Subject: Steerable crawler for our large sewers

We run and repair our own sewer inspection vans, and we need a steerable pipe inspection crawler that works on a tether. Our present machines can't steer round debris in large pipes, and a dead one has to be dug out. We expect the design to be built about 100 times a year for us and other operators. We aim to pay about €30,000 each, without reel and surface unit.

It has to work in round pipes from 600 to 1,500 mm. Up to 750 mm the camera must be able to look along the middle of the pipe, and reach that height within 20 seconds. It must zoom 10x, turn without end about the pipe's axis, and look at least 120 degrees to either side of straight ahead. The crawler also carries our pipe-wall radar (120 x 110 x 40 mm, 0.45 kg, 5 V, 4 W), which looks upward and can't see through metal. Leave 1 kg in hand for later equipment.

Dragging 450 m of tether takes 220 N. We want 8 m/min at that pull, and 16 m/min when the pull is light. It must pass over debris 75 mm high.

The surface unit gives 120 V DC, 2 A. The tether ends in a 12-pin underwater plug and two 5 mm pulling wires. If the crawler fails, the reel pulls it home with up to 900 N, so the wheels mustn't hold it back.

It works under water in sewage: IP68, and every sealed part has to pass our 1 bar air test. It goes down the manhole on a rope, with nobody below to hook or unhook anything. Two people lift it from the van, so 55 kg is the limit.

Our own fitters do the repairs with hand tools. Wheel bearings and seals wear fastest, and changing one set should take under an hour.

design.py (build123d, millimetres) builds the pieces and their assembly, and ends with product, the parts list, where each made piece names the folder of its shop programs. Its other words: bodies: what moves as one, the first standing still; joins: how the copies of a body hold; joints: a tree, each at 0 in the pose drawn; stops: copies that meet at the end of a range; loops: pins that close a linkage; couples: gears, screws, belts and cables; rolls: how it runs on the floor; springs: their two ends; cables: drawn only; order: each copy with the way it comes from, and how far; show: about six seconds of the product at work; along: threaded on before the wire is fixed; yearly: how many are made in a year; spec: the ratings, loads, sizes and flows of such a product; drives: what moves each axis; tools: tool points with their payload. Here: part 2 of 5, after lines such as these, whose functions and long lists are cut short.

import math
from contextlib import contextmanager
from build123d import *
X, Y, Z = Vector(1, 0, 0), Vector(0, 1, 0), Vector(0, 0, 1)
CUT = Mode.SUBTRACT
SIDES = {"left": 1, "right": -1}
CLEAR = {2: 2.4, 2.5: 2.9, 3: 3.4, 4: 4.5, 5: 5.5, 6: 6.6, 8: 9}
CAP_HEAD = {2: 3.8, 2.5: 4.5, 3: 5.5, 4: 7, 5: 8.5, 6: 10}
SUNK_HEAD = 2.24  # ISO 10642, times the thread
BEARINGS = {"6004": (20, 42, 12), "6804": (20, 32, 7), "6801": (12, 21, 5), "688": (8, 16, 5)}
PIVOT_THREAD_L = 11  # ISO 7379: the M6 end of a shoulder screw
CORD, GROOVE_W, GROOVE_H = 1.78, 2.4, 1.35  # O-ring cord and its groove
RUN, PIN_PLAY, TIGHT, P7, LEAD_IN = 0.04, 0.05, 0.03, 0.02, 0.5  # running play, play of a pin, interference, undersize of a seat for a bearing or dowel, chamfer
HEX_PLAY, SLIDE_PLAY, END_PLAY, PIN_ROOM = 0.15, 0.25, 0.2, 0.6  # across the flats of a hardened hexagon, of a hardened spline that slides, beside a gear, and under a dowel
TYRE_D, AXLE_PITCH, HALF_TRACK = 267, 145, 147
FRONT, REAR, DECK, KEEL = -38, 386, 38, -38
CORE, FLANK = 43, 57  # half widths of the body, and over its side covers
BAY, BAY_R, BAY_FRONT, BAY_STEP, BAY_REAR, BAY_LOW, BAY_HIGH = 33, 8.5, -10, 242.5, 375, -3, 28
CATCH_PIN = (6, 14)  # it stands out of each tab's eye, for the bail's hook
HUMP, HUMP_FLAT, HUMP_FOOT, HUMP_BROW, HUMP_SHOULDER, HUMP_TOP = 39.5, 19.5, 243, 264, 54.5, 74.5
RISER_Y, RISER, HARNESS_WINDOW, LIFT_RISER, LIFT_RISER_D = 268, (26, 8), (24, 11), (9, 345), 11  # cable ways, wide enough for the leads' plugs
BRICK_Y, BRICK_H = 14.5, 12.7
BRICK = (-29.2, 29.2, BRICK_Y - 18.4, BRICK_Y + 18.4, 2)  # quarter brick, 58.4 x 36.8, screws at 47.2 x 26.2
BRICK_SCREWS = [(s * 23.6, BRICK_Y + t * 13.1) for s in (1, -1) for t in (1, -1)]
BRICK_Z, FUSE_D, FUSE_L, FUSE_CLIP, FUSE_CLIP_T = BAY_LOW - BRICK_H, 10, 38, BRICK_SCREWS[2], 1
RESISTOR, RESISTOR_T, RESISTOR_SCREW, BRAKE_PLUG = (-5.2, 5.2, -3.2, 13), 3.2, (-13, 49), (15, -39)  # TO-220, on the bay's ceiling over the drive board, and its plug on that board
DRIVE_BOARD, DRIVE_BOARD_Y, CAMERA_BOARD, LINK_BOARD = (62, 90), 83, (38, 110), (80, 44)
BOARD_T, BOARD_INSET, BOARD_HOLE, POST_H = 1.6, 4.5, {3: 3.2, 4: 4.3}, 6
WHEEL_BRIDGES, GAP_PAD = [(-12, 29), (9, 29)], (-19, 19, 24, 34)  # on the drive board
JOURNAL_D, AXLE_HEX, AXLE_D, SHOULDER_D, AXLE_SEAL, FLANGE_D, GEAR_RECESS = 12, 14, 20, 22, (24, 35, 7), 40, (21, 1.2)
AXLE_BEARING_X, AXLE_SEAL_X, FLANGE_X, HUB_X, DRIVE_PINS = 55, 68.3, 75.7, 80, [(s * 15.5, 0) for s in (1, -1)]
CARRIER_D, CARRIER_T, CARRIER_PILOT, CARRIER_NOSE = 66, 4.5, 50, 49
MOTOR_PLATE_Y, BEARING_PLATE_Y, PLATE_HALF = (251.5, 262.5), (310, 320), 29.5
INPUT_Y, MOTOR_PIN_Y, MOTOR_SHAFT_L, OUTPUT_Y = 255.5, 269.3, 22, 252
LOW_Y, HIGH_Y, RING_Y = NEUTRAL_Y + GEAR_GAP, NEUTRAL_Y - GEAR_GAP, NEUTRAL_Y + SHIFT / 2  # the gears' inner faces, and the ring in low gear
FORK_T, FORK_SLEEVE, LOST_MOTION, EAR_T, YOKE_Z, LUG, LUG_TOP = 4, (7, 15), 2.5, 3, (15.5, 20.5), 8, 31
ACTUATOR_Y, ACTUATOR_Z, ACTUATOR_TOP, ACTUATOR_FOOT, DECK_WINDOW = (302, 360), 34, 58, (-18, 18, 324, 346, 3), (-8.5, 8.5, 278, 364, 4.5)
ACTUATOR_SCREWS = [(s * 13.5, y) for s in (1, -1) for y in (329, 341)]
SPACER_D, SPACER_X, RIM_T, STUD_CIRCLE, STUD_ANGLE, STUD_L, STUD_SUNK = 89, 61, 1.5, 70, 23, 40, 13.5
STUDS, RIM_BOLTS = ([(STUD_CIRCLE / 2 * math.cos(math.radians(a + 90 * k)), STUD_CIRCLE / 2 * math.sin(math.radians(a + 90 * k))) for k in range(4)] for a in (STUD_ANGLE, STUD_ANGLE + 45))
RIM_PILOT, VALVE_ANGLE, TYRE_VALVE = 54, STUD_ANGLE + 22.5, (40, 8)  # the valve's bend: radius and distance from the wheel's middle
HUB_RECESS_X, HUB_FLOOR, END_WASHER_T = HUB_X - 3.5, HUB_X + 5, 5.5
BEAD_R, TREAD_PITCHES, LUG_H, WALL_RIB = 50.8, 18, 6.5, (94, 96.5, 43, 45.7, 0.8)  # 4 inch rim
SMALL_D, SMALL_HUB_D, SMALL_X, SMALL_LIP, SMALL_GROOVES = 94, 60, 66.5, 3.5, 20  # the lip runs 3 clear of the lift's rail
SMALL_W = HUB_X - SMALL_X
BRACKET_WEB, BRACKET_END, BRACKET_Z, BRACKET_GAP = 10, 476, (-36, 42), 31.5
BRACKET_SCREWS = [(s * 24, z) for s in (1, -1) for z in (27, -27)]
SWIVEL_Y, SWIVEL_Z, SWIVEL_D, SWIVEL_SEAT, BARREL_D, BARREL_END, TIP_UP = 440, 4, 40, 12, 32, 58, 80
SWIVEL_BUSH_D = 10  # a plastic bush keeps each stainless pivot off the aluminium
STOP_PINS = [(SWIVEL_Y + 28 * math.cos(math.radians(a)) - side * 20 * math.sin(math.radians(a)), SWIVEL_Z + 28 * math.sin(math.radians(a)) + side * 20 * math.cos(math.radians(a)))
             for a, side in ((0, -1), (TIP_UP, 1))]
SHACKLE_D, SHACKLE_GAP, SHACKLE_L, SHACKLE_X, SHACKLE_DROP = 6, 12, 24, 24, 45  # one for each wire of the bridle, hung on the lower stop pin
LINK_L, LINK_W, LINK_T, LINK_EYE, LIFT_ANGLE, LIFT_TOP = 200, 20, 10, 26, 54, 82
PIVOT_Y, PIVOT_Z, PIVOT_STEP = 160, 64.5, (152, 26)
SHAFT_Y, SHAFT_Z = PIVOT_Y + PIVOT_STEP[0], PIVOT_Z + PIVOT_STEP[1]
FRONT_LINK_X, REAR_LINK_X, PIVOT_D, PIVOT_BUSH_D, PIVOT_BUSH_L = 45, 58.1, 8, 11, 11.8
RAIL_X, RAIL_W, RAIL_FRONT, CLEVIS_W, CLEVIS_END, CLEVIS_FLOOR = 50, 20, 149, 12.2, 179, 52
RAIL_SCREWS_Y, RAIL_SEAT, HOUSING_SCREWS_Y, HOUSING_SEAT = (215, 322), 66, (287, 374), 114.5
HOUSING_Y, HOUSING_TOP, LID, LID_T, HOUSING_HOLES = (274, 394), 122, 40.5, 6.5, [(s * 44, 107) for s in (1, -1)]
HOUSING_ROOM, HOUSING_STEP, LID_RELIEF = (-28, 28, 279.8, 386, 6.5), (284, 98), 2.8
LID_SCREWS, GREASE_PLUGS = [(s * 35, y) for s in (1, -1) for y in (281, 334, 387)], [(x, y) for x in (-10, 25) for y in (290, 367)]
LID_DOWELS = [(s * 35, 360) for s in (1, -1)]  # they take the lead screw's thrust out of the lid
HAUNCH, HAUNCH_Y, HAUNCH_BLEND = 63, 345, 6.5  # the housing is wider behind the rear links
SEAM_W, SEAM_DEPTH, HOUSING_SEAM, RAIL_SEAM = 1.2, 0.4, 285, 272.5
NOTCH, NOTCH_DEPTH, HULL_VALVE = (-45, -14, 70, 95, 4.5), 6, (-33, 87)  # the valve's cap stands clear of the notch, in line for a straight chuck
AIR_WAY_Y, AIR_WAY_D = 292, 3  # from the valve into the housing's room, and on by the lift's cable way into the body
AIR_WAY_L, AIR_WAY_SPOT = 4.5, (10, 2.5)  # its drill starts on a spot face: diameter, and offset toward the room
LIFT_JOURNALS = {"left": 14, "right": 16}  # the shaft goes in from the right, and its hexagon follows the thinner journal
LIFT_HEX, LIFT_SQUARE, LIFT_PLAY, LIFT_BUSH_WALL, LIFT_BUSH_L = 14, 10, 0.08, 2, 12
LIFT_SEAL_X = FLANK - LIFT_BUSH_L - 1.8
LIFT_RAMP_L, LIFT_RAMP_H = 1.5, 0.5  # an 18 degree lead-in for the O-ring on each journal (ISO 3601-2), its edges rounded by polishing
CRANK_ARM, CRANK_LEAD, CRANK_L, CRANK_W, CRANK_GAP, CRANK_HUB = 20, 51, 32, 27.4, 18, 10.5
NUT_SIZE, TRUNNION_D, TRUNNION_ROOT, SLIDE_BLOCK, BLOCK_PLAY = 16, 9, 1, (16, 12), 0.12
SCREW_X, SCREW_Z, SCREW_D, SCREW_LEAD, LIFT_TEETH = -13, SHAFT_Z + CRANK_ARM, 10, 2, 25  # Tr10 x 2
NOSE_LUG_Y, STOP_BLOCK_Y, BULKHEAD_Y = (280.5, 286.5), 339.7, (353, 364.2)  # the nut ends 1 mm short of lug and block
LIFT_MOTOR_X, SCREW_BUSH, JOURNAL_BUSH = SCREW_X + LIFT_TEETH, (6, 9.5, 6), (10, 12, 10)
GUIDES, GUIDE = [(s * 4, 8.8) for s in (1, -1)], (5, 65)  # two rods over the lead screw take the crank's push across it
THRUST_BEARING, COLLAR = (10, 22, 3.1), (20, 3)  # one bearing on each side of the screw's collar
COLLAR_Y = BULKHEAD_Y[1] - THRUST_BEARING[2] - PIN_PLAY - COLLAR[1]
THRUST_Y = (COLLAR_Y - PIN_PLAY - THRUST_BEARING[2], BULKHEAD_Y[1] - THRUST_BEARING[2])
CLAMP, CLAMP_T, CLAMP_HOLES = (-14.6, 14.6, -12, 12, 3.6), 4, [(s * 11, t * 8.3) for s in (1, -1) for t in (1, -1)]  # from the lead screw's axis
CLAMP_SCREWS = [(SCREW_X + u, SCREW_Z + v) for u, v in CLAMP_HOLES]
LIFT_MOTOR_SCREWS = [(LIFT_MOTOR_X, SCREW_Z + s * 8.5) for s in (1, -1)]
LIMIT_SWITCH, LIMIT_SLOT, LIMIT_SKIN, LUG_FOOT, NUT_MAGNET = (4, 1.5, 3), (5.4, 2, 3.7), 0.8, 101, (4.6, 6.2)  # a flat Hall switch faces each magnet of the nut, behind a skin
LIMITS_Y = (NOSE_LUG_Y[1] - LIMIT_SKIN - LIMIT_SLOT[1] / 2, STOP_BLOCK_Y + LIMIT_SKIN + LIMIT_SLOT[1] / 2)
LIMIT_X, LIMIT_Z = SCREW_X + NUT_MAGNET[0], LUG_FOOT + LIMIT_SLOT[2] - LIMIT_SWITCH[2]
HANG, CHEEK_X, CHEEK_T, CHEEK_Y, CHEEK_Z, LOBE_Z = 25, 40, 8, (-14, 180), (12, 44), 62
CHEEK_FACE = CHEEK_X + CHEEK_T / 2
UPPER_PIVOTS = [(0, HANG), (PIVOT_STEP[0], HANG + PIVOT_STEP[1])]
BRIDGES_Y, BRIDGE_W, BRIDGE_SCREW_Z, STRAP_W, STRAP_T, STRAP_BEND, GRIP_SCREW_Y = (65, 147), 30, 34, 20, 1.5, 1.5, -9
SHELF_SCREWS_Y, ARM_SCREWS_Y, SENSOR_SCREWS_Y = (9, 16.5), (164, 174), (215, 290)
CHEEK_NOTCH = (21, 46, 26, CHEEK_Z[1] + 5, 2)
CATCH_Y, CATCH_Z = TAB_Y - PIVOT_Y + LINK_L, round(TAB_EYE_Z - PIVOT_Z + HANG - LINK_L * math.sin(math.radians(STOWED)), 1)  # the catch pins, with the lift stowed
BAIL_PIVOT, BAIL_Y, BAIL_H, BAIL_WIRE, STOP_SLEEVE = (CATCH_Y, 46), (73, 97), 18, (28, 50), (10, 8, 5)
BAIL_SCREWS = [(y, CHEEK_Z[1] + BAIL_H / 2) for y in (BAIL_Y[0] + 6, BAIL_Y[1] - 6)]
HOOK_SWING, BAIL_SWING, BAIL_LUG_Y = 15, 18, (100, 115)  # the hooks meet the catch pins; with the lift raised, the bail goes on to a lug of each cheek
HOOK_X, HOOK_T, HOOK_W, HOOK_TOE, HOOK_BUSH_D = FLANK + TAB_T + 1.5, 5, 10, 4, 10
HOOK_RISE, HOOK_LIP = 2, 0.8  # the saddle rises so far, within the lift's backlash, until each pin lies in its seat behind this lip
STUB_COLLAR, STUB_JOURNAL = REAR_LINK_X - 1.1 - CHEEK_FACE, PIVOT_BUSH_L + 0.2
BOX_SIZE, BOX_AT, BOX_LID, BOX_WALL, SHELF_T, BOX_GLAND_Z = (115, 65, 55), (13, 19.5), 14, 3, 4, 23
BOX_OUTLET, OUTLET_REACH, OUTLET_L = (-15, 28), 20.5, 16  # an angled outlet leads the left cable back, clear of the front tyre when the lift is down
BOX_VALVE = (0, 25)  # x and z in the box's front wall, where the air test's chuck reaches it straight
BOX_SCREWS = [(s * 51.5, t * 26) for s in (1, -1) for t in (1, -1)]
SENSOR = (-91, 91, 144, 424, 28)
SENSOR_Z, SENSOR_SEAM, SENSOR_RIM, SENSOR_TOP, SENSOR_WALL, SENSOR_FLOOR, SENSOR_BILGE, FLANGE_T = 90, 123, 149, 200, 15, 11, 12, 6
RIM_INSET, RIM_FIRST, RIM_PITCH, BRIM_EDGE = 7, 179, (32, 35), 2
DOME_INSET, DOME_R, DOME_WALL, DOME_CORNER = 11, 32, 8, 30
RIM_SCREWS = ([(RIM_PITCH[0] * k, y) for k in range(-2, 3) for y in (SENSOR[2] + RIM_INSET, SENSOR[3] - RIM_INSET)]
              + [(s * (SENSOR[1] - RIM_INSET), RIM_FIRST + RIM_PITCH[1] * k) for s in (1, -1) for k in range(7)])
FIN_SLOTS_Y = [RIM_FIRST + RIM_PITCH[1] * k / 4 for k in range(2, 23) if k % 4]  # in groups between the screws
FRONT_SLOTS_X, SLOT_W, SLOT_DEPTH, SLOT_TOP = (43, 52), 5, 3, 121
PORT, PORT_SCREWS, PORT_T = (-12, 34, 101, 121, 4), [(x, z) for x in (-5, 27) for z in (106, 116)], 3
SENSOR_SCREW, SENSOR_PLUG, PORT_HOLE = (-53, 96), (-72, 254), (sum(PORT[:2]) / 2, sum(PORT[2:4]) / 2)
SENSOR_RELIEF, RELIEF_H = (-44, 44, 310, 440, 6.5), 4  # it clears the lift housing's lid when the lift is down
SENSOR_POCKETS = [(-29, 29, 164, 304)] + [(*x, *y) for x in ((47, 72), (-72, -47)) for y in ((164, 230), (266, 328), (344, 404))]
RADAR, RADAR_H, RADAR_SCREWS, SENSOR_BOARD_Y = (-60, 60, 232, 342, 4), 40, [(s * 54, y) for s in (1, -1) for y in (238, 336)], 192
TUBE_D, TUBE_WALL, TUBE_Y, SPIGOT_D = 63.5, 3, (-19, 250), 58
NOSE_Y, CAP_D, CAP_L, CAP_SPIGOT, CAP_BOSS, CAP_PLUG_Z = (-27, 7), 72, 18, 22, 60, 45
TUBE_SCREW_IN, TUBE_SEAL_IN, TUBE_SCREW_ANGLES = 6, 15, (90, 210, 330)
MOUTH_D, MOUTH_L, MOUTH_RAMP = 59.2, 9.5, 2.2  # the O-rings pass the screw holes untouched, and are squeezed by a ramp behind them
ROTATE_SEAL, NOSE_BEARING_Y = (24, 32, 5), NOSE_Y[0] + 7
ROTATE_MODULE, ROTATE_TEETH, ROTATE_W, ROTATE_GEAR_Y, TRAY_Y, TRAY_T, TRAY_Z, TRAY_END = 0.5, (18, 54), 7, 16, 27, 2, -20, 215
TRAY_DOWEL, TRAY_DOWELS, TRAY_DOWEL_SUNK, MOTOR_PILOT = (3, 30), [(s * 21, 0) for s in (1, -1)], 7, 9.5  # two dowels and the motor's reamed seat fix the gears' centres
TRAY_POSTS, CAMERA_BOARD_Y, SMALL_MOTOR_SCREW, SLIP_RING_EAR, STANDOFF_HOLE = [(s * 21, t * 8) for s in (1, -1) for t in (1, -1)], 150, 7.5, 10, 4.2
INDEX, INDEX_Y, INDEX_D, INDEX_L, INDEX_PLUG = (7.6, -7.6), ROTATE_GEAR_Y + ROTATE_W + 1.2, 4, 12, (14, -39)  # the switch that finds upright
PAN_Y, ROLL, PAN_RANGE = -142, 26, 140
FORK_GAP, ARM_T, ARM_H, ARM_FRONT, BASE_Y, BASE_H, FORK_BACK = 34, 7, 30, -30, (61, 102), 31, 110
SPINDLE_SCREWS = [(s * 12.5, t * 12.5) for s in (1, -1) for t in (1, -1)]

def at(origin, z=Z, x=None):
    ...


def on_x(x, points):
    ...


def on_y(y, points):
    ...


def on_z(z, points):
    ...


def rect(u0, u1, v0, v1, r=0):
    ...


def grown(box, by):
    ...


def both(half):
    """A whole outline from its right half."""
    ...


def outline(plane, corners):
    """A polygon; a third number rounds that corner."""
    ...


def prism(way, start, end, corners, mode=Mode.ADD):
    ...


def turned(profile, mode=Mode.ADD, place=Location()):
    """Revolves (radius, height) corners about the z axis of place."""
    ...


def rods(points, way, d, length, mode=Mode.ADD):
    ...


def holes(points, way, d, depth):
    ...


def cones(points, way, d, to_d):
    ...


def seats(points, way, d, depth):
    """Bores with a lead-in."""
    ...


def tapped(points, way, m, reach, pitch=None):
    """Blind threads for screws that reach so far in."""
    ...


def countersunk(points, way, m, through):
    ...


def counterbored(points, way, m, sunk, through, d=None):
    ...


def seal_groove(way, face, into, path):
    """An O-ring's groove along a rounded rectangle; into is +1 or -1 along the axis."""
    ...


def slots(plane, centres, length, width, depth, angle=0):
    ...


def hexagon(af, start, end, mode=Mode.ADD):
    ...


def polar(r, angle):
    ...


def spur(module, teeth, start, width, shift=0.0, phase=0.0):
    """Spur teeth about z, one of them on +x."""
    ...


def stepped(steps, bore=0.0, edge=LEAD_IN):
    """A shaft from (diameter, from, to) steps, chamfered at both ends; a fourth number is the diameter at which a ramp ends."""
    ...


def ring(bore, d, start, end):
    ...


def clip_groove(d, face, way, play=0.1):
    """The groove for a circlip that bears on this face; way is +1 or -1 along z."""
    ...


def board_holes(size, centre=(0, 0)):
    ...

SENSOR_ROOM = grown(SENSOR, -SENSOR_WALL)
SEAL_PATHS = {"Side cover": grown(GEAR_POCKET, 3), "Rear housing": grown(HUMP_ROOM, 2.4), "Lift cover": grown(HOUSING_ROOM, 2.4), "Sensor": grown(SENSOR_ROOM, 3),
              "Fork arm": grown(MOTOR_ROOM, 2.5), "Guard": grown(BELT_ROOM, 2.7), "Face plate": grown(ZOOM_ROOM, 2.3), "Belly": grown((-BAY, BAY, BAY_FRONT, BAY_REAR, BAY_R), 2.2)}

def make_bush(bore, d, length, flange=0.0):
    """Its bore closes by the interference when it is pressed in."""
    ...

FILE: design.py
def make_drive_motor_shaft():
    with BuildPart() as part:
        stepped([(6, -10, MOTOR_SHAFT_L)])
        holes([(-3, 0, MOTOR_PIN_Y - MOTOR_PLATE_Y[0])], X, 2.5, 6)
    return part.part


def make_shift_actuator():
    """Its motor lies over its screw."""
    with BuildPart() as part:
        prism(Y, *ACTUATOR_Y, [(-8, BAY_HIGH + 0.5), (8, BAY_HIGH + 0.5), (8, ACTUATOR_TOP, 7), (-8, ACTUATOR_TOP, 7)])
        prism(Z, DECK, DECK + 2, rect(*ACTUATOR_FOOT))
        holes(on_z(DECK, ACTUATOR_SCREWS), Z, CLEAR[3], 2)
        holes([(0, ACTUATOR_Y[0], ACTUATOR_Z)], Y, 6.1, 30)
    return part.part


def make_shift_rod():
    with BuildPart() as part:
        rods([(0, RING_Y, ACTUATOR_Z)], Y, 6, ACTUATOR_Y[0] + 28 - RING_Y)
        rods([(0, RING_Y, LUG_TOP)], Z, 9, 6)
        holes([(0, RING_Y, LUG_TOP)], Z, CLEAR[4], 6)
    return part.part


def make_gap_pad():
    """It leads the wheel bridges' heat from the back of the drive board into the body, squeezed by a seventh."""
    with BuildPart() as part:
        prism(Z, -POST_H - 1, 0, rect(*GAP_PAD))
    return part.part


def make_brake_resistor():
    """It turns what the wheel motors generate into heat, which the body takes."""
    with BuildPart() as part:
        prism(Z, -RESISTOR_T, 0, rect(*RESISTOR))
        holes([(0, 0, 0)], -Z, BOARD_HOLE[3], RESISTOR_T)
    return part.part


def make_converter():
    with BuildPart() as part:
        prism(Z, BRICK_Z, BAY_LOW, rect(*BRICK))
        holes(on_z(BAY_LOW, BRICK_SCREWS), -Z, CLEAR[3], BRICK_H)
    return part.part


def make_board(size, m=3):
    with BuildPart() as part:
        prism(Z, 0, BOARD_T, rect(-size[0] / 2, size[0] / 2, -size[1] / 2, size[1] / 2))
        holes(on_z(0, board_holes(size)), Z, BOARD_HOLE[m], BOARD_T)
    return part.part


# ================================================================ Wheels: in the hubs, z is the distance from the robot's middle
def hub_socket():
    """The half section of a hub's socket for the axle's flange, from the screw's hole outward."""
    r = FLANGE_D / 2
    return [(CLEAR[8] / 2, HUB_FLOOR), (CLEAR[8] / 2, HUB_X), (r, HUB_X), (r, HUB_RECESS_X + LEAD_IN), (r + LEAD_IN, HUB_RECESS_X)]


def make_hub_spacer():
    r, face, pilot, hollow = SPACER_D / 2, HALF_TRACK - RIM_T, RIM_PILOT / 2 - 0.1, SPACER_D / 2 - 3.5
    with BuildPart() as part:
        turned([*hub_socket(), (38, HUB_RECESS_X), (38, SPACER_X), (r - 5, SPACER_X), (r, SPACER_X + 7), (r, face - 3), (r - 3, face), (pilot, face), (pilot, face + 2), (pilot - LEAD_IN, face + 2.5),
                (pilot - 2, face + 2.5), (pilot - 2, face - 20), (hollow, face - 20), (hollow, HUB_FLOOR)])
        holes(on_z(HUB_X, DRIVE_PINS), Z, 5.1, HUB_FLOOR - HUB_X)
        holes(on_z(HUB_RECESS_X, STUDS), Z, 5, HUB_FLOOR - HUB_RECESS_X)  # drains
        holes(on_z(face, RIM_BOLTS), -Z, CAP_HEAD[6] + 1, 6.5)
        tapped(on_z(face, STUDS), -Z, 8, STUD_SUNK)
    return part.part


def make_end_washer():
    with BuildPart() as part:
        stepped([(26, 0, END_WASHER_T)])
        countersunk([(0, 0, END_WASHER_T)], -Z, 8, END_WASHER_T)
    return part.part


def make_rim_half(outer=False):
    """Four bolts of their own keep the halves together when the wheel is taken off."""
    (bend, z), pilot = TYRE_VALVE, RIM_PILOT / 2
    with BuildPart() as part:
        turned([(pilot, 0), (46.8, 0, 3), (46.8, 17), (BEAD_R, 22), (BEAD_R, 35), (62, 38), (64.5, 41.5), (63.3, 42.3), (61, 39.3), (49.3, 36.2, 2), (49.3, 22.5, 2), (45.3, 17.5), (45.3, RIM_T, 1.5), (pilot, RIM_T)])
        holes(on_z(0, STUDS), Z, 8.5, RIM_T)
        holes(on_z(0, RIM_BOLTS), Z, CLEAR[6], RIM_T)
        if outer:
            slots(Plane.XY.offset(z + 4), [polar(bend + 4, math.radians(VALVE_ANGLE))], 17, 9, z + 4, VALVE_ANGLE)
    return part.part


def make_tyre():
    crown, step = TYRE_D / 2, 360 / TREAD_PITCHES
    outer = [(BEAD_R, 35), (62, 38), (66, 39.5), (90, 47, 45), (120, 37, 18)]
    inner = [(116, 32, 15), (90, 42, 40), (62, 32), (BEAD_R, 28)]
    half = [(-12, -6), (-6, -10), (6, -10), (12, -7), (12, -3), (5, -4), (3, -1), (12, 2), (12, 8), (5, 5), (-3, 5), (-8, 10), (-12, 8), (-12, 4), (-6, 1), (-5, -3), (-12, -1)]
    with BuildPart() as part:
        flip = lambda corners: [(r, -z, *rest) for r, z, *rest in reversed(corners)]
        turned([*outer, (crown - LUG_H + 2, 0, 110), *flip(outer), *flip(inner), (crown - LUG_H - 3, 0, 100), *inner])
        lugs = []
        for s in (1, -1):
            turned([(r, s * z, corner) for r, z, corner in rect(*WALL_RIB)])
            for r, z, tilt, corners, phases in ((crown - 2.1, 15, 9, half, (0,)), (crown - 9.2, 35, 36, rect(-6, 6, -6, 6), (0.2, 0.7)),
                                                (crown - 20.5, 44, 66, [(-7, -5.5), (9, -2.5), (9, 2.5), (-7, 5.5)], (0.2, 0.7))):
                up = Vector(math.cos(math.radians(tilt)), 0, s * math.sin(math.radians(tilt)))
                top = outline(Plane((r, 0, s * z), Vector(-abs(up.Z), 0, s * up.X), up), corners).face()
                lugs += [Solid.extrude(top, up * -(LUG_H + 1.5)).rotate(Axis.Z, step * (k + p + (s > 0) / 2)) for k in range(TREAD_PITCHES) for p in phases]
        add(lugs)
    return part.part


def make_inner_tube():
    """With its bent valve and cap."""
    bend, z = TYRE_VALVE
    with BuildPart() as part:
        turned([(BEAD_R, -27), (90, -41, 30), (114, -30, 12), (122, 0, 50), (114, 30, 12), (90, 41, 30), (BEAD_R, 27)])
        turned([(BEAD_R + 1, -26), (90, -40, 30), (113, -29, 12), (121, 0, 50), (113, 29, 12), (90, 40, 30), (BEAD_R + 1, 26)], CUT)
        rods([(bend, 0, z)], X, 6, BEAD_R + 0.5 - bend)
        rods([(bend, 0, z - 3.5)], Z, 6.6, 21.5)
        rods([(bend, 0, z + 18)], Z, 8, 9)
    return part.part


def make_small_hub():
    r, recess = SMALL_HUB_D / 2, CARRIER_NOSE / 2 + 1
    with BuildPart() as part:
        turned([*hub_socket(), (recess, HUB_RECESS_X), (recess, SMALL_X), (r - LEAD_IN, SMALL_X), (r, SMALL_X + LEAD_IN), (r, HUB_X), (21, HUB_FLOOR)])
        cones([(0, 0, HUB_FLOOR)], -Z, SUNK_HEAD * 8, CLEAR[8])
        holes(on_z(HUB_X, DRIVE_PINS), Z, 5.1, HUB_FLOOR - HUB_X)
    return part.part


def make_small_tyre():
    r, hub = SMALL_D / 2, SMALL_HUB_D / 2
    with BuildPart() as part:
        turned([(hub, LEAD_IN), (34, LEAD_IN), (34.3, -SMALL_LIP), (r, -SMALL_LIP), (r - 0.3, 1.5), (33, SMALL_W - LEAD_IN), (hub, SMALL_W - LEAD_IN)])
        groove = Solid.extrude(outline(Plane.XZ.offset(-1.5), [(37, SMALL_W), (37.2, 7), (r - 3, 0.5), (r - 2.8, 2 - SMALL_LIP), (r + 1, 2 - SMALL_LIP), (r + 1, SMALL_W)]).face(), -3 * Y)
        with PolarLocations(0, SMALL_GROOVES):
            add(groove, mode=CUT)
    return part.part


# ================================================================ Tip-up connector
def make_connector_bracket():
    low, high = BRACKET_Z
    with BuildPart() as part:
        prism(X, -CORE, CORE, [(REAR, low), (BRACKET_END, low, 8), (BRACKET_END, 14, 8), (SWIVEL_Y + 8, high, 8), (REAR, high)])
        prism(Z, low, high, rect(-BRACKET_GAP, BRACKET_GAP, REAR + BRACKET_WEB, BRACKET_END + 10), CUT)
        holes(on_y(REAR, BRACKET_SCREWS), Y, CLEAR[5], BRACKET_WEB)
        holes([(-CORE, SWIVEL_Y, SWIVEL_Z)], X, SWIVEL_BUSH_D, 2 * CORE)
        holes(on_x(-CORE, STOP_PINS), X, PIVOT_D - P7, 2 * CORE)
    return part.part

def make_swivel():
    half = BRACKET_GAP - 0.2
    with BuildPart() as part:
        stepped([(SWIVEL_D, -half, half)], edge=1)
        for s in (1, -1):
            tapped([(0, 0, s * half)], -s * Z, 6, PIVOT_THREAD_L)
        holes([(SWIVEL_SEAT, 0, 0)], X, BARREL_D + 1, SWIVEL_D)
        tapped([(SWIVEL_SEAT, 0, 0)], -X, 20, 12, 1.5)
        extrude(outline(Plane((0, 0, 0), Z, (-1, 1, 0)).offset(-1), rect(-3.5, 3.5, -SWIVEL_D, SWIVEL_D)), SWIVEL_D, mode=CUT)  # the pigtail's way
    return part.part


def make_connector_barrel():
    with BuildPart() as part:
        stepped([(20, 0, SWIVEL_SEAT - 3), (17.6, SWIVEL_SEAT - 3, SWIVEL_SEAT), (BARREL_D, SWIVEL_SEAT, BARREL_END)], 11, 1.2)
        tapped([(0, 0, BARREL_END)], -Z, 20, 12, 1.5)
    return part.part


SHACKLE_PIN_Z = SHACKLE_L + SHACKLE_D / 2 - PIVOT_D / 2


def make_shackle():
    """z runs from the stop pin's axis along the pull."""
    r, centre = (SHACKLE_GAP + SHACKLE_D) / 2, (SHACKLE_GAP - PIVOT_D) / 2
    with BuildPart() as part:
        with BuildSketch(Plane.XY.offset(centre)):
            with Locations((r, 0)):
                Circle(SHACKLE_D / 2)
        revolve(axis=Axis((0, 0, centre), Y), revolution_arc=180)
        rods([(s * r, 0, centre) for s in (1, -1)], Z, SHACKLE_D, SHACKLE_PIN_Z - centre - SHACKLE_D / 2)
        for s, bore in ((1, SHACKLE_D), (-1, SHACKLE_D + 0.4)):
            rods([(s * (SHACKLE_GAP / 2 - 0.2), 0, SHACKLE_PIN_Z)], s * X, 2 * SHACKLE_D, SHACKLE_D + 0.4)
            holes([(0, 0, SHACKLE_PIN_Z)], s * X, bore, SHACKLE_GAP + SHACKLE_D)
    return part.part


def make_shackle_pin():
    """Fingers turn it by its flat head."""
    end = SHACKLE_GAP / 2 + SHACKLE_D + 0.2
    with BuildPart() as part:
        rods([(-end, 0, SHACKLE_PIN_Z)], X, SHACKLE_D, 2 * end)
        rods([(-end, 0, SHACKLE_PIN_Z)], -X, SHACKLE_D + 3, 2)
        prism(Y, -1.5, 1.5, rect(-end - 11, -end - 1, SHACKLE_PIN_Z - 4, SHACKLE_PIN_Z + 4, 2))
    return part.part


def make_tether_socket():
    with BuildPart() as part:
        stepped([(20, -12, 0), (22, 0, 18)])
        hexagon(27, 0, 6)
    return part.part


def make_tether_plug():
    with BuildPart() as part:
        turned([(11, 7), (14, 7), (14, 28), (11, 30), (10, 44), (6, 58), (0, 58), (0, 18), (11, 18)])
    return part.part


def make_splice_chamber():
    with BuildPart() as part:
        stepped([(26, 0, 12), (44, 12, 50), (40, 50, 53), (44, 53, 59), (40, 59, 62), (44, 62, 70), (30, 70, 130)], edge=2)
    return part.part


def make_tether_sleeve():
    with BuildPart() as part:
        stepped([(24, 0, 56)], edge=2)
    return part.part


# ================================================================ Lift
def make_lift_rail():
    with BuildPart() as part:
        prism(X, -RAIL_W / 2, RAIL_W / 2, [(RAIL_FRONT, DECK), (REAR, DECK), (REAR, HUMP_TOP), (RAIL_FRONT, HUMP_TOP, LINK_W / 2)])
        prism(Z, CLEVIS_FLOOR, HUMP_TOP, rect(-CLEVIS_W / 2, CLEVIS_W / 2, RAIL_FRONT - 10, CLEVIS_END, 4.5), CUT)
        holes([(-RAIL_W / 2, PIVOT_Y, PIVOT_Z)], X, PIVOT_D - P7, RAIL_W)
        for s in (1, -1):
            prism(Z, DECK, HUMP_TOP, rect(s * (RAIL_W / 2 - SEAM_DEPTH), s * RAIL_W, RAIL_SEAM - SEAM_W / 2, RAIL_SEAM + SEAM_W / 2), CUT)
        counterbored([(0, y, HUMP_TOP) for y in RAIL_SCREWS_Y], -Z, 5, HUMP_TOP - RAIL_SEAT, HUMP_TOP - DECK)
        tapped([(0, y, HUMP_TOP) for y in HOUSING_SCREWS_Y], -Z, 5, 10)
    return part.part


def air_way_spot():
    """The middle of the spot face that lies square to the slanted air way."""
    x, z = HULL_VALVE
    return Vector(x, AIR_WAY_Y, z) + (X + Z).normalized() * AIR_WAY_L + (X - Z).normalized() * AIR_WAY_SPOT[1]


def make_lift_housing():
    floor, (step_y, step_z) = HUMP_TOP + 3, HOUSING_STEP
    with BuildPart() as part:
        prism(Z, HUMP_TOP, HOUSING_TOP, both([(FLANK, HOUSING_Y[0], 2), (FLANK, HAUNCH_Y - 3, HAUNCH_BLEND), (HAUNCH, HAUNCH_Y + 3, 2), (HAUNCH, HOUSING_Y[1], 2)]))
        for s in (1, -1):
            prism(Z, HUMP_TOP, HOUSING_TOP, rect(s * (FLANK - SEAM_DEPTH), s * HAUNCH, HOUSING_SEAM - SEAM_W / 2, HOUSING_SEAM + SEAM_W / 2), CUT)
        prism(Z, step_z, HOUSING_TOP, rect(*HOUSING_ROOM), CUT)
        prism(Z, floor, step_z, rect(*HOUSING_ROOM[:2], step_y, *HOUSING_ROOM[3:]), CUT)
        prism(Y, HOUSING_Y[0], HOUSING_Y[0] + NOTCH_DEPTH, rect(*NOTCH), CUT)
        valve = on_y(HOUSING_Y[0] + NOTCH_DEPTH, [HULL_VALVE])
        holes(valve, Y, 6, 8)  # M6
        holes(valve, Y, 5, AIR_WAY_Y + AIR_WAY_D - HOUSING_Y[0] - NOTCH_DEPTH)
        holes([air_way_spot()], X + Z, AIR_WAY_SPOT[0], 15)
        holes(on_y(AIR_WAY_Y, [HULL_VALVE]), X + Z, AIR_WAY_D, AIR_WAY_L)
        holes(on_y(HOUSING_Y[0], HOUSING_HOLES), Y, 3.2, 4)
        for s, d in zip(SIDES.values(), LIFT_JOURNALS.values()):  # the shaft goes in bare; an O-ring and a bush follow it from each side
            mouth, gland = Vector(s * FLANK, SHAFT_Y, SHAFT_Z), d + 2 * GROOVE_H
            seats([mouth], -s * X, d + 2 * LIFT_BUSH_WALL, LIFT_BUSH_L + 0.2)
            cones([mouth - s * (LIFT_BUSH_L + 0.2) * X], -s * X, gland + 2 * LEAD_IN, gland)
            holes([mouth], -s * X, gland, FLANK - LIFT_SEAL_X + 1)
            holes([mouth], -s * X, d + 0.5, FLANK - HOUSING_ROOM[1])
        counterbored([(s * RAIL_X, y, HOUSING_TOP) for s in (1, -1) for y in HOUSING_SCREWS_Y], -Z, 5, HOUSING_TOP - HOUSING_SEAT, HOUSING_TOP - HUMP_TOP)
        tapped(on_z(HOUSING_TOP, LID_SCREWS), -Z, 4, 9.5)
        holes(on_z(HOUSING_TOP, LID_DOWELS), -Z, 5 - P7, 16 - LID_T + PIN_ROOM)
        seal_groove(Z, HOUSING_TOP, -1, SEAL_PATHS["Lift cover"])
        holes(on_z(floor, [LIFT_RISER]), -Z, LIFT_RISER_D, 3)
    return part.part


def make_lift_cover():
    """The lid of the lift housing; the whole screw drive hangs on its lug and its bulkhead."""
    top, wall, ceiling = HOUSING_TOP + LID_T, HOUSING_ROOM[1] - 1, HOUSING_TOP + LID_RELIEF
    block, (front, rear), crank = CRANK_GAP / 2 - 0.8, BULKHEAD_Y, SCREW_X + CRANK_W / 2 + 1
    _, relief, _, relief_end, relief_r = grown(HOUSING_ROOM, 0.7)
    with BuildPart() as part:
        prism(Z, HOUSING_TOP, top, rect(-LID, LID, *HOUSING_Y, 2))
        prism(Z, HOUSING_TOP, ceiling, rect(-relief, crank, NOSE_LUG_Y[1], STOP_BLOCK_Y, 3.2), CUT)
        prism(Z, HOUSING_TOP, ceiling, both([(relief, rear, 3.2), (relief, relief_end, relief_r)]), CUT)  # its rear corners follow the O-ring's, so the lid covers the whole groove
        prism(Y, *NOSE_LUG_Y, [(SCREW_X + u, z) for u, z in both([(block, LUG_FOOT), (block, SCREW_Z + 3.5), (block + 1, SCREW_Z + 3.5), (block + 1, HOUSING_TOP)])])
        prism(Z, LUG_FOOT, HOUSING_TOP, rect(SCREW_X - block, SCREW_X + block, STOP_BLOCK_Y, front))
        prism(Z, SCREW_Z - 14, HOUSING_TOP, rect(-wall, wall, front, rear))
        fillet([e for e in part.edges().filter_by(Axis.Z) if abs(e.center().Y - front) < 0.01 and abs(e.center().X - SCREW_X) < block + 0.01], 3.2)
        holes([(SCREW_X, NOSE_LUG_Y[0], SCREW_Z)], Y, *SCREW_BUSH[1:])
        holes([(SCREW_X + u, NOSE_LUG_Y[0], SCREW_Z + v) for u, v in GUIDES], Y, GUIDE[0] - P7, GUIDE[1] + PIN_ROOM)
        for d, end in ((THRUST_BEARING[1] + 0.1, THRUST_Y[0]), (JOURNAL_BUSH[1], front - JOURNAL_BUSH[2]), (SCREW_D + 0.5, STOP_BLOCK_Y)):
            holes([(SCREW_X, rear, SCREW_Z)], -Y, d, rear - end)
        holes([(LIFT_MOTOR_X, rear, SCREW_Z)], -Y, SCREW_BUSH[1], rear - front)
        holes(on_y(rear, LIFT_MOTOR_SCREWS), -Y, CLEAR[2], rear - front)
        tapped(on_y(rear, CLAMP_SCREWS), -Y, 3, 8)
        slots(Plane.XY.offset(LUG_FOOT + LIMIT_SLOT[2]), [(LIMIT_X, y) for y in LIMITS_Y], *LIMIT_SLOT)
        countersunk(on_z(top, LID_SCREWS), -Z, 4, LID_T)
        holes(on_z(top, LID_DOWELS), -Z, 5 + P7, LID_T)
        holes(on_z(top, GREASE_PLUGS), -Z, 4, LID_T)
    return part.part


def make_bearing_clamp():
    """It backs the rear thrust bearing, which carries the crawler if it is hoisted with the lift raised, where the bail's hooks find no pins."""
    with BuildPart() as part:
        prism(Z, 0, CLAMP_T, rect(*CLAMP))
        holes([(0, 0, 0)], Z, SCREW_D + 0.5, CLAMP_T)
        countersunk(on_z(CLAMP_T, CLAMP_HOLES), -Z, 3, CLAMP_T)
    return part.part


LIFT_HEX_X = (SCREW_X - CRANK_W / 2, SCREW_X + CRANK_W / 2 + 1)


def make_lift_shaft():
    """The crawler hangs on it if it is hoisted with the lift raised, so it is hardened, and no hole weakens it."""
    end, (thin, d), (start, stop) = REAR_LINK_X + LINK_T - 0.2, LIFT_JOURNALS.values(), LIFT_HEX_X
    with BuildPart() as part:
        stepped([(d, -end, stop - 1), (d, stop - 1, stop, thin), (thin, stop, end)], edge=1)
        for r, z in ((thin / 2, REAR_LINK_X), (d / 2, -REAR_LINK_X)):
            turned([(r, z - LIFT_RAMP_L), (r, z + LIFT_RAMP_L), (r - LIFT_RAMP_H, z)], CUT)
        with BuildSketch(Plane.XY.offset(start)):
            Circle(d)
            RegularPolygon(LIFT_HEX / 2, 6, major_radius=False, rotation=30 - CRANK_LEAD, mode=CUT)
        extrude(amount=stop - start, mode=CUT)
        for s in (1, -1):
            extrude(outline(Plane.XY.offset(s * REAR_LINK_X), rect(-d, d, -d, d)) - outline(Plane.XY.offset(s * REAR_LINK_X), rect(*[k * (LIFT_SQUARE - LIFT_PLAY) / 2 for k in (-1, 1, -1, 1)])), LINK_T, dir=s * Z, mode=CUT)
            tapped([(0, 0, s * end)], -s * Z, 5, 11)
    return part.part


def make_shaft_bush(d):
    return make_bush(d, d + 2 * LIFT_BUSH_WALL, LIFT_BUSH_L + 1, 1)


def make_lift_crank():
    """A hexagon carries its torque; the set screw only keeps it against the shaft's shoulder."""
    half, slot, corner = CRANK_W / 2, SLIDE_BLOCK[1] / 2, CRANK_HUB * math.tan(math.pi / 8)
    with BuildPart() as part:
        rods([(0, 0, -half)], Z, 23, CRANK_W)
        prism(Z, -half, half, [(x, y, *r) for y, x, *r in both([(10.6, -4.4), (17.5, 13, 12), (10, CRANK_L, 2)])])
        prism(Z, -half, half, rect(CRANK_ARM - SLIDE_BLOCK[0] / 2 - 0.3, 2 * CRANK_L, -slot, slot, 2.6), CUT)
        gap = both([(corner, CRANK_HUB), (corner + CRANK_L, CRANK_HUB - CRANK_L), (corner + CRANK_L, 2 * CRANK_L)])  # its slopes clear nut and lead screw as the crank leans
        prism(Z, -CRANK_GAP / 2, CRANK_GAP / 2, [(x, y) for y, x in gap], CUT)
        with BuildSketch(Plane.XY.offset(-half)):
            RegularPolygon((LIFT_HEX + LIFT_PLAY) / 2, 6, major_radius=False, rotation=30)
        extrude(amount=CRANK_W, mode=CUT)
        holes([(CRANK_HUB, 0, 0)], -X, 3, CRANK_HUB)
    return part.part


def make_lift_nut():
    """z runs along the screw, y down."""
    half = NUT_SIZE / 2
    with BuildPart() as part:
        prism(Z, -half, half, rect(-half, half, -GUIDES[0][1] - 3.8, half))
        r = (TRUNNION_D - RUN) / 2
        for s in (1, -1):
            turned([(0, half - 1), (r + 2, half - 1), (r + 2, half), (r, half, TRUNNION_ROOT), (r, CRANK_W / 2), (0, CRANK_W / 2)], place=at((0, 0, 0), s * X))
        holes([(0, 0, -half)], Z, SCREW_D, NUT_SIZE)
        holes([(u, -v, -half) for u, v in GUIDES], Z, GUIDE[0] + PIN_PLAY, NUT_SIZE)
        for s in (1, -1):
            holes([(*NUT_MAGNET, s * half)], -s * Z, 2.1, 2)
    return part.part


BLOCK_X = NUT_SIZE / 2 + 0.1


def make_slide_block():
    """It turns on a trunnion of the nut and slides flat in the crank's slot; z is the distance from the screw's axis."""
    (d, af), flange = SLIDE_BLOCK, CRANK_GAP / 2 - 0.1
    with BuildPart() as part:
        ring(TRUNNION_D, d, BLOCK_X, CRANK_W / 2)
        cones([(0, 0, BLOCK_X)], Z, TRUNNION_D + 1.4 * TRUNNION_ROOT, TRUNNION_D)
        for s in (1, -1):
            prism(Z, flange, CRANK_W / 2, rect(-d, d, s * (af - BLOCK_PLAY) / 2, s * d), CUT)
    return part.part


LIFT_GEAR_L, LIFT_GEAR_HUB, LIFT_GEAR_PIN, LEAD_SCREW_THREAD = 11, 5, (2, 12), (NOSE_LUG_Y[1] + 0.3, STOP_BLOCK_Y - 0.2)
LEAD_SCREW_END = BULKHEAD_Y[1] + CLAMP_T + 0.5 + LIFT_GEAR_L
LIFT_GEAR_PIN_Y = LEAD_SCREW_END - LIFT_GEAR_HUB + 2  # a spring pin through each gear's hub


def make_lead_screw():
    journal, start, behind, gear = SCREW_D - 0.02, LEAD_SCREW_THREAD[1] + 3.5, COLLAR_Y + COLLAR[1], LEAD_SCREW_END - LIFT_GEAR_L
    with BuildPart() as part:
        stepped([(SCREW_BUSH[0], NOSE_LUG_Y[0], LEAD_SCREW_THREAD[0]), (SCREW_D, *LEAD_SCREW_THREAD), (7.4, LEAD_SCREW_THREAD[1], start), (journal, start, COLLAR_Y), (COLLAR[0], COLLAR_Y, behind),
                 (journal, behind, gear), (5.98, gear, LEAD_SCREW_END)], edge=0.7)
        holes([(0, -4, LIFT_GEAR_PIN_Y)], Y, LIFT_GEAR_PIN[0], 8)
    return part.part


def make_lift_gear():
    with BuildPart() as part:
        rods([(0, 0, 0)], Z, 12, LIFT_GEAR_L)
        spur(1, LIFT_TEETH, LIFT_GEAR_HUB, LIFT_GEAR_L - LIFT_GEAR_HUB)
        holes([(0, 0, LIFT_GEAR_L)], -Z, 6, LIFT_GEAR_L)
        holes([(0, -6, LEAD_SCREW_END - LIFT_GEAR_PIN_Y)], Y, *LIFT_GEAR_PIN)
    return part.part


def make_gearmotor(d, length, screw, m, shaft):
    with BuildPart() as part:
        stepped([(d, -length, 0), (MOTOR_PILOT - 0.02, 0, 1.5)], edge=0.3)
        holes([(0, 0, 1.5)], -Z, shaft + 0.1, 9.5)
        holes([(s * screw, 0, 0) for s in (1, -1)], -Z, m, 5)
    return part.part


def make_gearmotor_shaft(d, length, flat=0.0, pin=None):
    with BuildPart() as part:
        stepped([(d, -8, length)], edge=0.3)
        if flat:
            prism(Y, d / 2 - 0.5, d, rect(-d, d, length - flat, length), CUT)
        if pin:
            holes([(0, -d, pin)], Y, LIFT_GEAR_PIN[0], 2 * d)
    return part.part


def make_limit_switch():
    wide, thick, high = LIMIT_SWITCH
    with BuildPart() as part:
        prism(Z, 0, high, rect(-wide / 2, wide / 2, -thick / 2, thick / 2))
    return part.part


def make_link(rear=False):
    with BuildPart() as part:
        with BuildSketch():
            SlotCenterPoint((LINK_L / 2, 0), (0, 0), LINK_W)
            if rear:
                Circle(LINK_EYE / 2)  # round the shaft's square
            with Locations((LINK_L, 0), *([] if rear else [(0, 0)])):
                Circle(PIVOT_BUSH_D / 2, mode=CUT)
            if rear:
                Rectangle(LIFT_SQUARE, LIFT_SQUARE, mode=CUT)
        extrude(amount=LINK_T)
    return part.part


def make_pivot_stub():
    with BuildPart() as part:
        stepped([(18, 0, STUB_COLLAR), (PIVOT_D, STUB_COLLAR, STUB_COLLAR + STUB_JOURNAL)], 5.2, 0.3)
    return part.part


# ================================================================ Saddle and add-ons
def bridge_screws(y):
    return [(y + s * 8, BRIDGE_SCREW_Z) for s in (1, -1)]


def bail_lug():
    """The cheek's lug round the bail's pivot. The back of the raised bail lies flat on its facet."""
    (y, z), (front, rear), swing = BAIL_PIVOT, BAIL_LUG_Y, math.radians(BAIL_SWING)
    back = y - (y - BAIL_Y[1]) / math.cos(swing)  # at the pivot's height
    return [(rear, LOBE_Z, 3), (back + (LOBE_Z - z) * math.tan(swing), LOBE_Z), (front, z + (front - back) / math.tan(swing)), (front, CHEEK_Z[1], 2)]


def make_saddle_cheek(side):
    (front, rear), (low, high) = CHEEK_Y, CHEEK_Z
    with BuildPart() as part:
        prism(X, CHEEK_FACE - CHEEK_T, CHEEK_FACE, [(front, low, 3), (rear, low, 3), (rear, LOBE_Z), (141, LOBE_Z, 6), (128, high, 6), *bail_lug(), (front, high)])
        prism(X, CHEEK_FACE - CHEEK_T, CHEEK_FACE, rect(*CHEEK_NOTCH), CUT)
        for pivot, m in zip(on_x(CHEEK_FACE, [*UPPER_PIVOTS, BAIL_PIVOT]), (6, 5, 5)):
            holes([pivot], -X, m, CHEEK_T)
        countersunk(on_x(CHEEK_FACE, [p for y in BRIDGES_Y for p in bridge_screws(y)]), -X, 4, CHEEK_T)
        tapped([(CHEEK_X, y, low) for y in BRIDGES_Y], Z, 4, 8.5)
        holes([(CHEEK_X, y, low) for y in SHELF_SCREWS_Y], Z, CLEAR[3], high - low)
        tapped([(CHEEK_X, y, LOBE_Z) for y in ARM_SCREWS_Y], -Z, 4, 7)
        if side < 0:
            mirror(about=Plane.YZ, mode=Mode.REPLACE)
    return part.part


def make_saddle_bridge():
    half = CHEEK_FACE - CHEEK_T
    with BuildPart() as part:
        prism(Y, -BRIDGE_W / 2, BRIDGE_W / 2, rect(-half, half, CHEEK_Z[0], CHEEK_Z[1] - 1))
        holes([(0, -BRIDGE_W / 2, 0)], Y, TUBE_D, BRIDGE_W)
        holes([(0, 0, 0)], Z, 3 - P7, CHEEK_Z[1])
        holes([(0, GRIP_SCREW_Y, 0)], Z, 5, CHEEK_Z[1])  # its screw presses the tube into the strap
        for s in (1, -1):
            tapped(on_x(s * half, bridge_screws(0)), -s * X, 4, 8)
    return part.part


def make_tube_strap():
    r, top = TUBE_D / 2, CHEEK_Z[0]
    with BuildPart() as part:
        prism(Y, -STRAP_W / 2, STRAP_W / 2, both([(r + STRAP_T, 0), (r + STRAP_T, top - STRAP_T, STRAP_BEND), (CHEEK_FACE, top - STRAP_T), (CHEEK_FACE, top)]))
        prism(Y, -STRAP_W / 2, STRAP_W / 2, both([(r, 0), (r, top, STRAP_BEND + STRAP_T), (CHEEK_FACE, top), (CHEEK_FACE, top + 1)]), CUT)
        revolve(outline(Plane.XY, rect(r, r + STRAP_T, -STRAP_W / 2, STRAP_W / 2)), Axis.Y, 180)
        holes([(s * CHEEK_X, 0, top) for s in (1, -1)], -Z, CLEAR[4], STRAP_T)
    return part.part


def make_lifting_bail():
    """The bar between the two hooks. It lies on the cheeks by its own weight until its wire is pulled."""
    x, z = BAIL_WIRE
    with BuildPart() as part:
        prism(Y, *BAIL_Y, rect(-HOOK_X, HOOK_X, CHEEK_Z[1], CHEEK_Z[1] + BAIL_H))
        wires = [(s * x, BAIL_Y[0], z) for s in (1, -1)]
        holes(wires, Y, 5.5, BAIL_Y[1] - BAIL_Y[0])
        cones(wires, Y, 9, 5.5)
        for s in (1, -1):
            tapped(on_x(s * HOOK_X, BAIL_SCREWS), -s * X, 4, 12 - HOOK_T)
    return part.part


def make_bail_hook():
    """About its pivot, x toward the rear and y up. As the bail rises, the toe swings under the catch pin, so that the chassis hangs on the hooks and not on the lift's drive."""
    (y, z), r, (c, s) = BAIL_PIVOT, CATCH_PIN[0] / 2, polar(1, math.radians(HOOK_SWING))
    (front, rear), low, high = (v - y for v in BAIL_Y), CHEEK_Z[1] - z, CHEEK_Z[1] + BAIL_H - z
    seat = CATCH_Z - z - r - HOOK_RISE
    lip, heel = seat + HOOK_LIP, seat - HOOK_W
    arm = [(rear, low, 6), (front, low, 2), (front, high, 2), (8, high, 18)]
    shut = [(r + HOOK_W, heel, 6), (r, heel, 3), (-HOOK_TOE, seat - 1, 1), (-HOOK_TOE, lip, 0.5), (-r / 2 - HOOK_LIP, lip), (-r / 2, seat, 1), (r, seat, r - 0.5), (r, seat + 5 * r, 6)]
    with BuildPart() as part:
        prism(Z, 0, HOOK_T, [*arm, *[(u * c - v * s, u * s + v * c, *rest) for u, v, *rest in shut]])
        holes([(0, 0, 0)], Z, HOOK_BUSH_D, HOOK_T)
        holes([(u - y, v - z, 0) for u, v in BAIL_SCREWS], Z, CLEAR[4], HOOK_T)
    return part.part


def make_box_shelf():
    (w, d, _), (x, y) = BOX_SIZE, BOX_AT
    with BuildPart() as part:
        prism(Z, 0, SHELF_T, rect(x - w / 2 - 0.5, x + w / 2 + 2, CHEEK_Y[0], y + d / 2 + 1, 1))
        holes([(s * CHEEK_X, v, 0) for s in (1, -1) for v in SHELF_SCREWS_Y], Z, 3, SHELF_T)
        countersunk([(x + u, y + v, 0) for u, v in BOX_SCREWS], Z, 4, SHELF_T)
    return part.part


def make_junction_box(lid=False):
    w, d, h = BOX_SIZE
    plan, seam = (-w / 2, w / 2, -d / 2, d / 2, 5), h - BOX_LID
    with BuildPart() as part:
        prism(Z, *((seam + 0.3, h) if lid else (0, seam)), rect(*plan))
        if lid:
            fillet(part.faces().sort_by(Axis.Z)[-1].edges(), 1.5)
        prism(Z, BOX_WALL, h - BOX_WALL, rect(*grown(plan, -BOX_WALL)), CUT)
        rods(on_z(seam if lid else 0, BOX_SCREWS), Z, 9, BOX_LID - 2 if lid else seam)
        if lid:
            holes(on_z(seam, BOX_SCREWS), Z, 4, 9)
        else:
            holes(on_z(0, BOX_SCREWS), Z, CLEAR[4], seam)
            rods(on_z(BOX_WALL, board_holes(LINK_BOARD)), Z, 7, POST_H)
            holes(on_z(BOX_WALL, board_holes(LINK_BOARD)), Z, 3, POST_H)
            holes([(-w / 2, 0, BOX_GLAND_Z), (w / 2 - BOX_WALL, *BOX_OUTLET)], X, 12, BOX_WALL)
            holes([(BOX_VALVE[0], -d / 2, BOX_VALVE[1])], Y, 6, BOX_WALL)  # M6 for the purge valve
    return part.part


def make_sensor_arm():
    with BuildPart() as part:
        under = SENSOR_Z - 10
        prism(X, -5, 5, [(158, LOBE_Z), (CHEEK_Y[1], LOBE_Z), (CHEEK_Y[1], 70, 5), (196, under, 5), (300, under), (300, SENSOR_Z), (SENSOR[2] - 2, SENSOR_Z), (SENSOR[2] - 2, under), (158, under, 4.5)])
        counterbored([(0, y, SENSOR_Z) for y in ARM_SCREWS_Y], -Z, 4, 5, SENSOR_Z - LOBE_Z, 7.5)
        holes([(0, y, SENSOR_Z) for y in SENSOR_SCREWS_Y], -Z, CLEAR[4], 10)
    return part.part

def make_sensor_base():
    half, front, floor = SENSOR[1], SENSOR[2], SENSOR_Z + SENSOR_FLOOR
    with BuildPart() as part:
        prism(Z, SENSOR_Z, SENSOR_SEAM, rect(*SENSOR))
        prism(Y, *SENSOR[2:4], both([(half, SENSOR_Z, SENSOR_BILGE), (half, SENSOR_SEAM)]), Mode.INTERSECT)
        prism(Z, floor, SENSOR_SEAM, rect(*SENSOR_ROOM), CUT)
        prism(Z, SENSOR_Z, SENSOR_Z + RELIEF_H, rect(*SENSOR_RELIEF), CUT)
        for pocket in SENSOR_POCKETS:
            prism(Z, SENSOR_Z + 4, floor, rect(*pocket, 8), CUT)
        seal_groove(Z, SENSOR_SEAM, -1, SEAL_PATHS["Sensor"])
        tall = 2 * (SLOT_TOP - SENSOR_Z)
        for s in (1, -1):
            slots(Plane((s * half, 0, SENSOR_Z), Y, s * X), [(y, 0) for y in FIN_SLOTS_Y], tall, SLOT_W, SLOT_DEPTH, 90)
        face = Plane((0, front, SENSOR_Z), X, -Y)
        slots(face, [(x, 0) for x in FRONT_SLOTS_X], tall, SLOT_W, SLOT_DEPTH, 90)
        slots(face, [(SENSOR_SCREW[0], 0)], 28, 16, SLOT_DEPTH, 90)
        tapped(on_y(front + SLOT_DEPTH, [SENSOR_SCREW]), Y, 4, 6)
        tapped(on_y(front, PORT_SCREWS), Y, 3, 5)
        holes(on_y(front, [PORT_HOLE]), Y, 7, SENSOR_WALL)  # service port and its O-ring
        holes(on_y(front, [PORT_HOLE]), Y, 10 + 2 * GROOVE_W, GROOVE_H)
        tapped(on_z(SENSOR_SEAM, RIM_SCREWS), -Z, 4, 8)
        tapped(on_z(floor, RADAR_SCREWS + board_holes(LINK_BOARD, (0, SENSOR_BOARD_Y))), -Z, 3, 6)
        tapped([(s * CHEEK_X, y, SENSOR_Z) for s in (1, -1) for y in SENSOR_SCREWS_Y], Z, 4, 6)
        tapped(on_z(SENSOR_Z, [SENSOR_PLUG]), Z, 12, 5)
        holes(on_z(SENSOR_Z, [SENSOR_PLUG]), Z, 6.5, SENSOR_FLOOR)
    return part.part


def make_sensor_ring():
    with BuildPart() as part:
        prism(Z, SENSOR_SEAM, SENSOR_RIM, rect(*SENSOR))
        prism(Z, SENSOR_SEAM, SENSOR_RIM, rect(*SENSOR_ROOM), CUT)
        seal_groove(Z, SENSOR_RIM, -1, SEAL_PATHS["Sensor"])
        holes(on_z(SENSOR_RIM, RIM_SCREWS), -Z, CLEAR[4], SENSOR_RIM - SENSOR_SEAM)
    return part.part


def make_sensor_cover():
    brim, dome, hollow = SENSOR_RIM + FLANGE_T, grown(SENSOR, -DOME_INSET)[:4], grown(SENSOR, -DOME_INSET - DOME_WALL)[:4]
    vault = lambda u0, u1: [(u0, SENSOR_RIM), (u1, SENSOR_RIM), (u1, SENSOR_TOP, DOME_R), (u0, SENSOR_TOP, DOME_R)]
    with BuildPart() as part:
        prism(Z, SENSOR_RIM, SENSOR_TOP, rect(*dome, 8))
        prism(Y, *dome[2:], vault(*dome[:2]), Mode.INTERSECT)
        prism(X, *dome[:2], vault(*dome[2:]), Mode.INTERSECT)
        prism(Z, SENSOR_RIM, brim, rect(*SENSOR))
        chamfer(part.faces().filter_by(Axis.Z).sort_by(Axis.Z)[1].outer_wire().edges(), BRIM_EDGE)
        with BuildPart(mode=CUT) as room:
            prism(Z, SENSOR_RIM, SENSOR_TOP - DOME_WALL, rect(*hollow, DOME_CORNER))
            fillet(room.faces().sort_by(Axis.Z)[-1].edges(), DOME_R - DOME_WALL)
        holes(on_z(SENSOR_RIM, RIM_SCREWS), Z, CLEAR[4], FLANGE_T)
    return part.part


def make_port_plate():
    with BuildPart() as part:
        prism(Z, 0, PORT_T, rect(*PORT))
        holes(on_z(0, PORT_SCREWS), Z, CLEAR[3], PORT_T)
    return part.part


def make_radar_module():
    with BuildPart() as part:
        prism(Z, 0, 2, rect(*RADAR))
        prism(Z, 2, RADAR_H, rect(-49, 49, *RADAR[2:]))
        holes(on_z(0, RADAR_SCREWS), Z, CLEAR[3], 2)
    return part.part


# ================================================================ Camera tube: z runs along its axis toward the rear, x is up
def radial(radius, z):
    """The three screws of a tube's end: where each enters, and its way in."""
    ways = [Vector(*polar(1, math.radians(a + 90))) for a in TUBE_SCREW_ANGLES]
    return [(way * radius + Z * z, -way) for way in ways]


TUBE_SCREWS_Y, TUBE_SEALS_Y = (TUBE_Y[0] + TUBE_SCREW_IN, TUBE_Y[1] - TUBE_SCREW_IN), (TUBE_Y[0] + TUBE_SEAL_IN, TUBE_Y[1] - TUBE_SEAL_IN)
TUBE_SCREW_R, DOWEL_SUNK = TUBE_D / 2 - 0.2, 1.2


def make_camera_tube():
    (front, rear), r, seat, mouth = TUBE_Y, TUBE_D / 2, SPIGOT_D / 2, MOUTH_D / 2
    end = [(mouth + 0.3, 0), (mouth, 0.6), (mouth, MOUTH_L), (seat, MOUTH_L + MOUTH_RAMP), (seat, 28), (r - TUBE_WALL, 29)]
    with BuildPart() as part:
        turned([(r, front), (r, rear), *[(u, rear - v) for u, v in end], *[(u, front + v) for u, v in reversed(end)]])
        for point, way in (screw for y in TUBE_SCREWS_Y for screw in radial(r, y)):
            holes([point], way, CLEAR[3], TUBE_WALL + 1)
            cones([point], way, SUNK_HEAD * 3 + 2 * (r - TUBE_SCREW_R), CLEAR[3])
        holes([(r, 0, y) for y in BRIDGES_Y], -X, 3.2, DOWEL_SUNK + 0.2)
    return part.part


def spigot(shoulder, length, way):
    """The steps of a plug in the tube's end, with its O-ring's groove; way is +1 or -1 along z."""
    d, groove = SPIGOT_D - 0.06, (TUBE_SEAL_IN - GROOVE_W / 2, TUBE_SEAL_IN + GROOVE_W / 2)
    steps = [(MOUTH_D - 0.06, 0, MOUTH_L - 0.5), (d, MOUTH_L - 0.5, groove[0]), (SPIGOT_D - 2 * GROOVE_H, *groove), (d, groove[1], length)]
    return [(d, *sorted((shoulder + way * a, shoulder + way * b))) for d, a, b in steps[::way]]


def make_camera_nose():
    front, rear = NOSE_Y
    with BuildPart() as part:
        stepped([(TUBE_D, front, TUBE_Y[0]), *spigot(TUBE_Y[0], rear - TUBE_Y[0], 1)], 28)
        seats([(0, 0, front)], Z, BEARINGS["6804"][1] - P7, NOSE_BEARING_Y + BEARINGS["6804"][2] - front)
        seats([(0, 0, rear)], -Z, BEARINGS["6804"][1] - P7, BEARINGS["6804"][2])
        tapped([(z, x, rear) for x, z in TRAY_POSTS], -Z, 3, 6)
        holes([(z, x, rear) for x, z in TRAY_DOWELS], -Z, TRAY_DOWEL[0] - P7, TRAY_DOWEL_SUNK + PIN_ROOM)
        for point, way in radial(MOUTH_D / 2, TUBE_SCREWS_Y[0]):
            tapped([point], way, 3, 6.1)
    return part.part


def make_camera_cap():
    front, rear = TUBE_Y[1], TUBE_Y[1] + CAP_L
    with BuildPart() as part:
        stepped([*spigot(front, CAP_SPIGOT, -1), (SPIGOT_D, front, front + 1)])
        rods([(0, 0, front)], Z, CAP_D, CAP_L)
        prism(Z, front, rear, rect(0, CAP_BOSS, -12, 12, 3))
        fillet(part.edges().filter_by(Axis.Z).filter_by_position(Axis.X, 33, 35), 4.5)
        chamfer(part.faces().sort_by(Axis.Z)[-1].edges(), LEAD_IN)
        holes([(0, 0, front - CAP_SPIGOT)], Z, 38, CAP_SPIGOT + 13)
        tapped([(CAP_PLUG_Z, 0, front)], Z, 12, 6)  # M12 x 1.5 for the camera's plug
        holes([(CAP_BOSS, 0, front + 9)], -X, 5, CAP_BOSS - 16)  # the wires' way, shut by a screw
        holes([(CAP_BOSS, 0, front + 9)], -X, 6, 9.6)
        for point, way in radial(MOUTH_D / 2, TUBE_SCREWS_Y[1]):
            tapped([point], way, 3, 6.1)
    return part.part


def make_spindle():
    """z as in the fork's frame."""
    track, bearing, clip, gear = ROTATE_SEAL[0], NOSE_BEARING_Y - PAN_Y, NOSE_Y[1] - PAN_Y, ROTATE_GEAR_Y - 6.5 - PAN_Y
    with BuildPart() as part:
        stepped([(11.96, FORK_BACK - 4, FORK_BACK), (46, FORK_BACK, FORK_BACK + 4), (track, FORK_BACK + 4, bearing - 2), (track, bearing - 2, bearing, SHOULDER_D), (20, bearing, gear),
                 (16.98, gear, gear + 14.5)], 7)
        clip_groove(20, clip, 1)
        countersunk(on_z(FORK_BACK + 4, SPINDLE_SCREWS), -Z, 4, 4)
        prism(X, 8, 9, rect(-6, 6, gear + 0.5, gear + 6), CUT)
    return part.part


def make_rotate_gear():
    with BuildPart() as part:
        rods([(0, 0, -6.5)], Z, 25, 6.5)
        spur(ROTATE_MODULE, ROTATE_TEETH[1], 0, ROTATE_W)
        seats([(0, 0, -6.5)], Z, 17, 13.5)
        holes([(0, 0, -3.25)], X, 3, 13)
        holes([(*INDEX[::-1], ROTATE_W)], -Z, 2.1, 2)
    return part.part


def make_rotate_pinion():
    with BuildPart() as part:
        spur(ROTATE_MODULE, ROTATE_TEETH[0], 0, ROTATE_W)
        rods([(0, 0, 0)], -Z, 7.6, 5)
        holes([(0, 0, -5)], Z, 4.02, 12)
        holes([(0, 0, -2.5)], X, 2.5, 5)
    return part.part


TRAY_UPRIGHT = [(19, TRAY_Z + 2 * TRAY_T), (19, -12.5), (25, -12.5, 1), (25, 12, 2), (12, 24.5, 4), (0, 28.3, 12)]
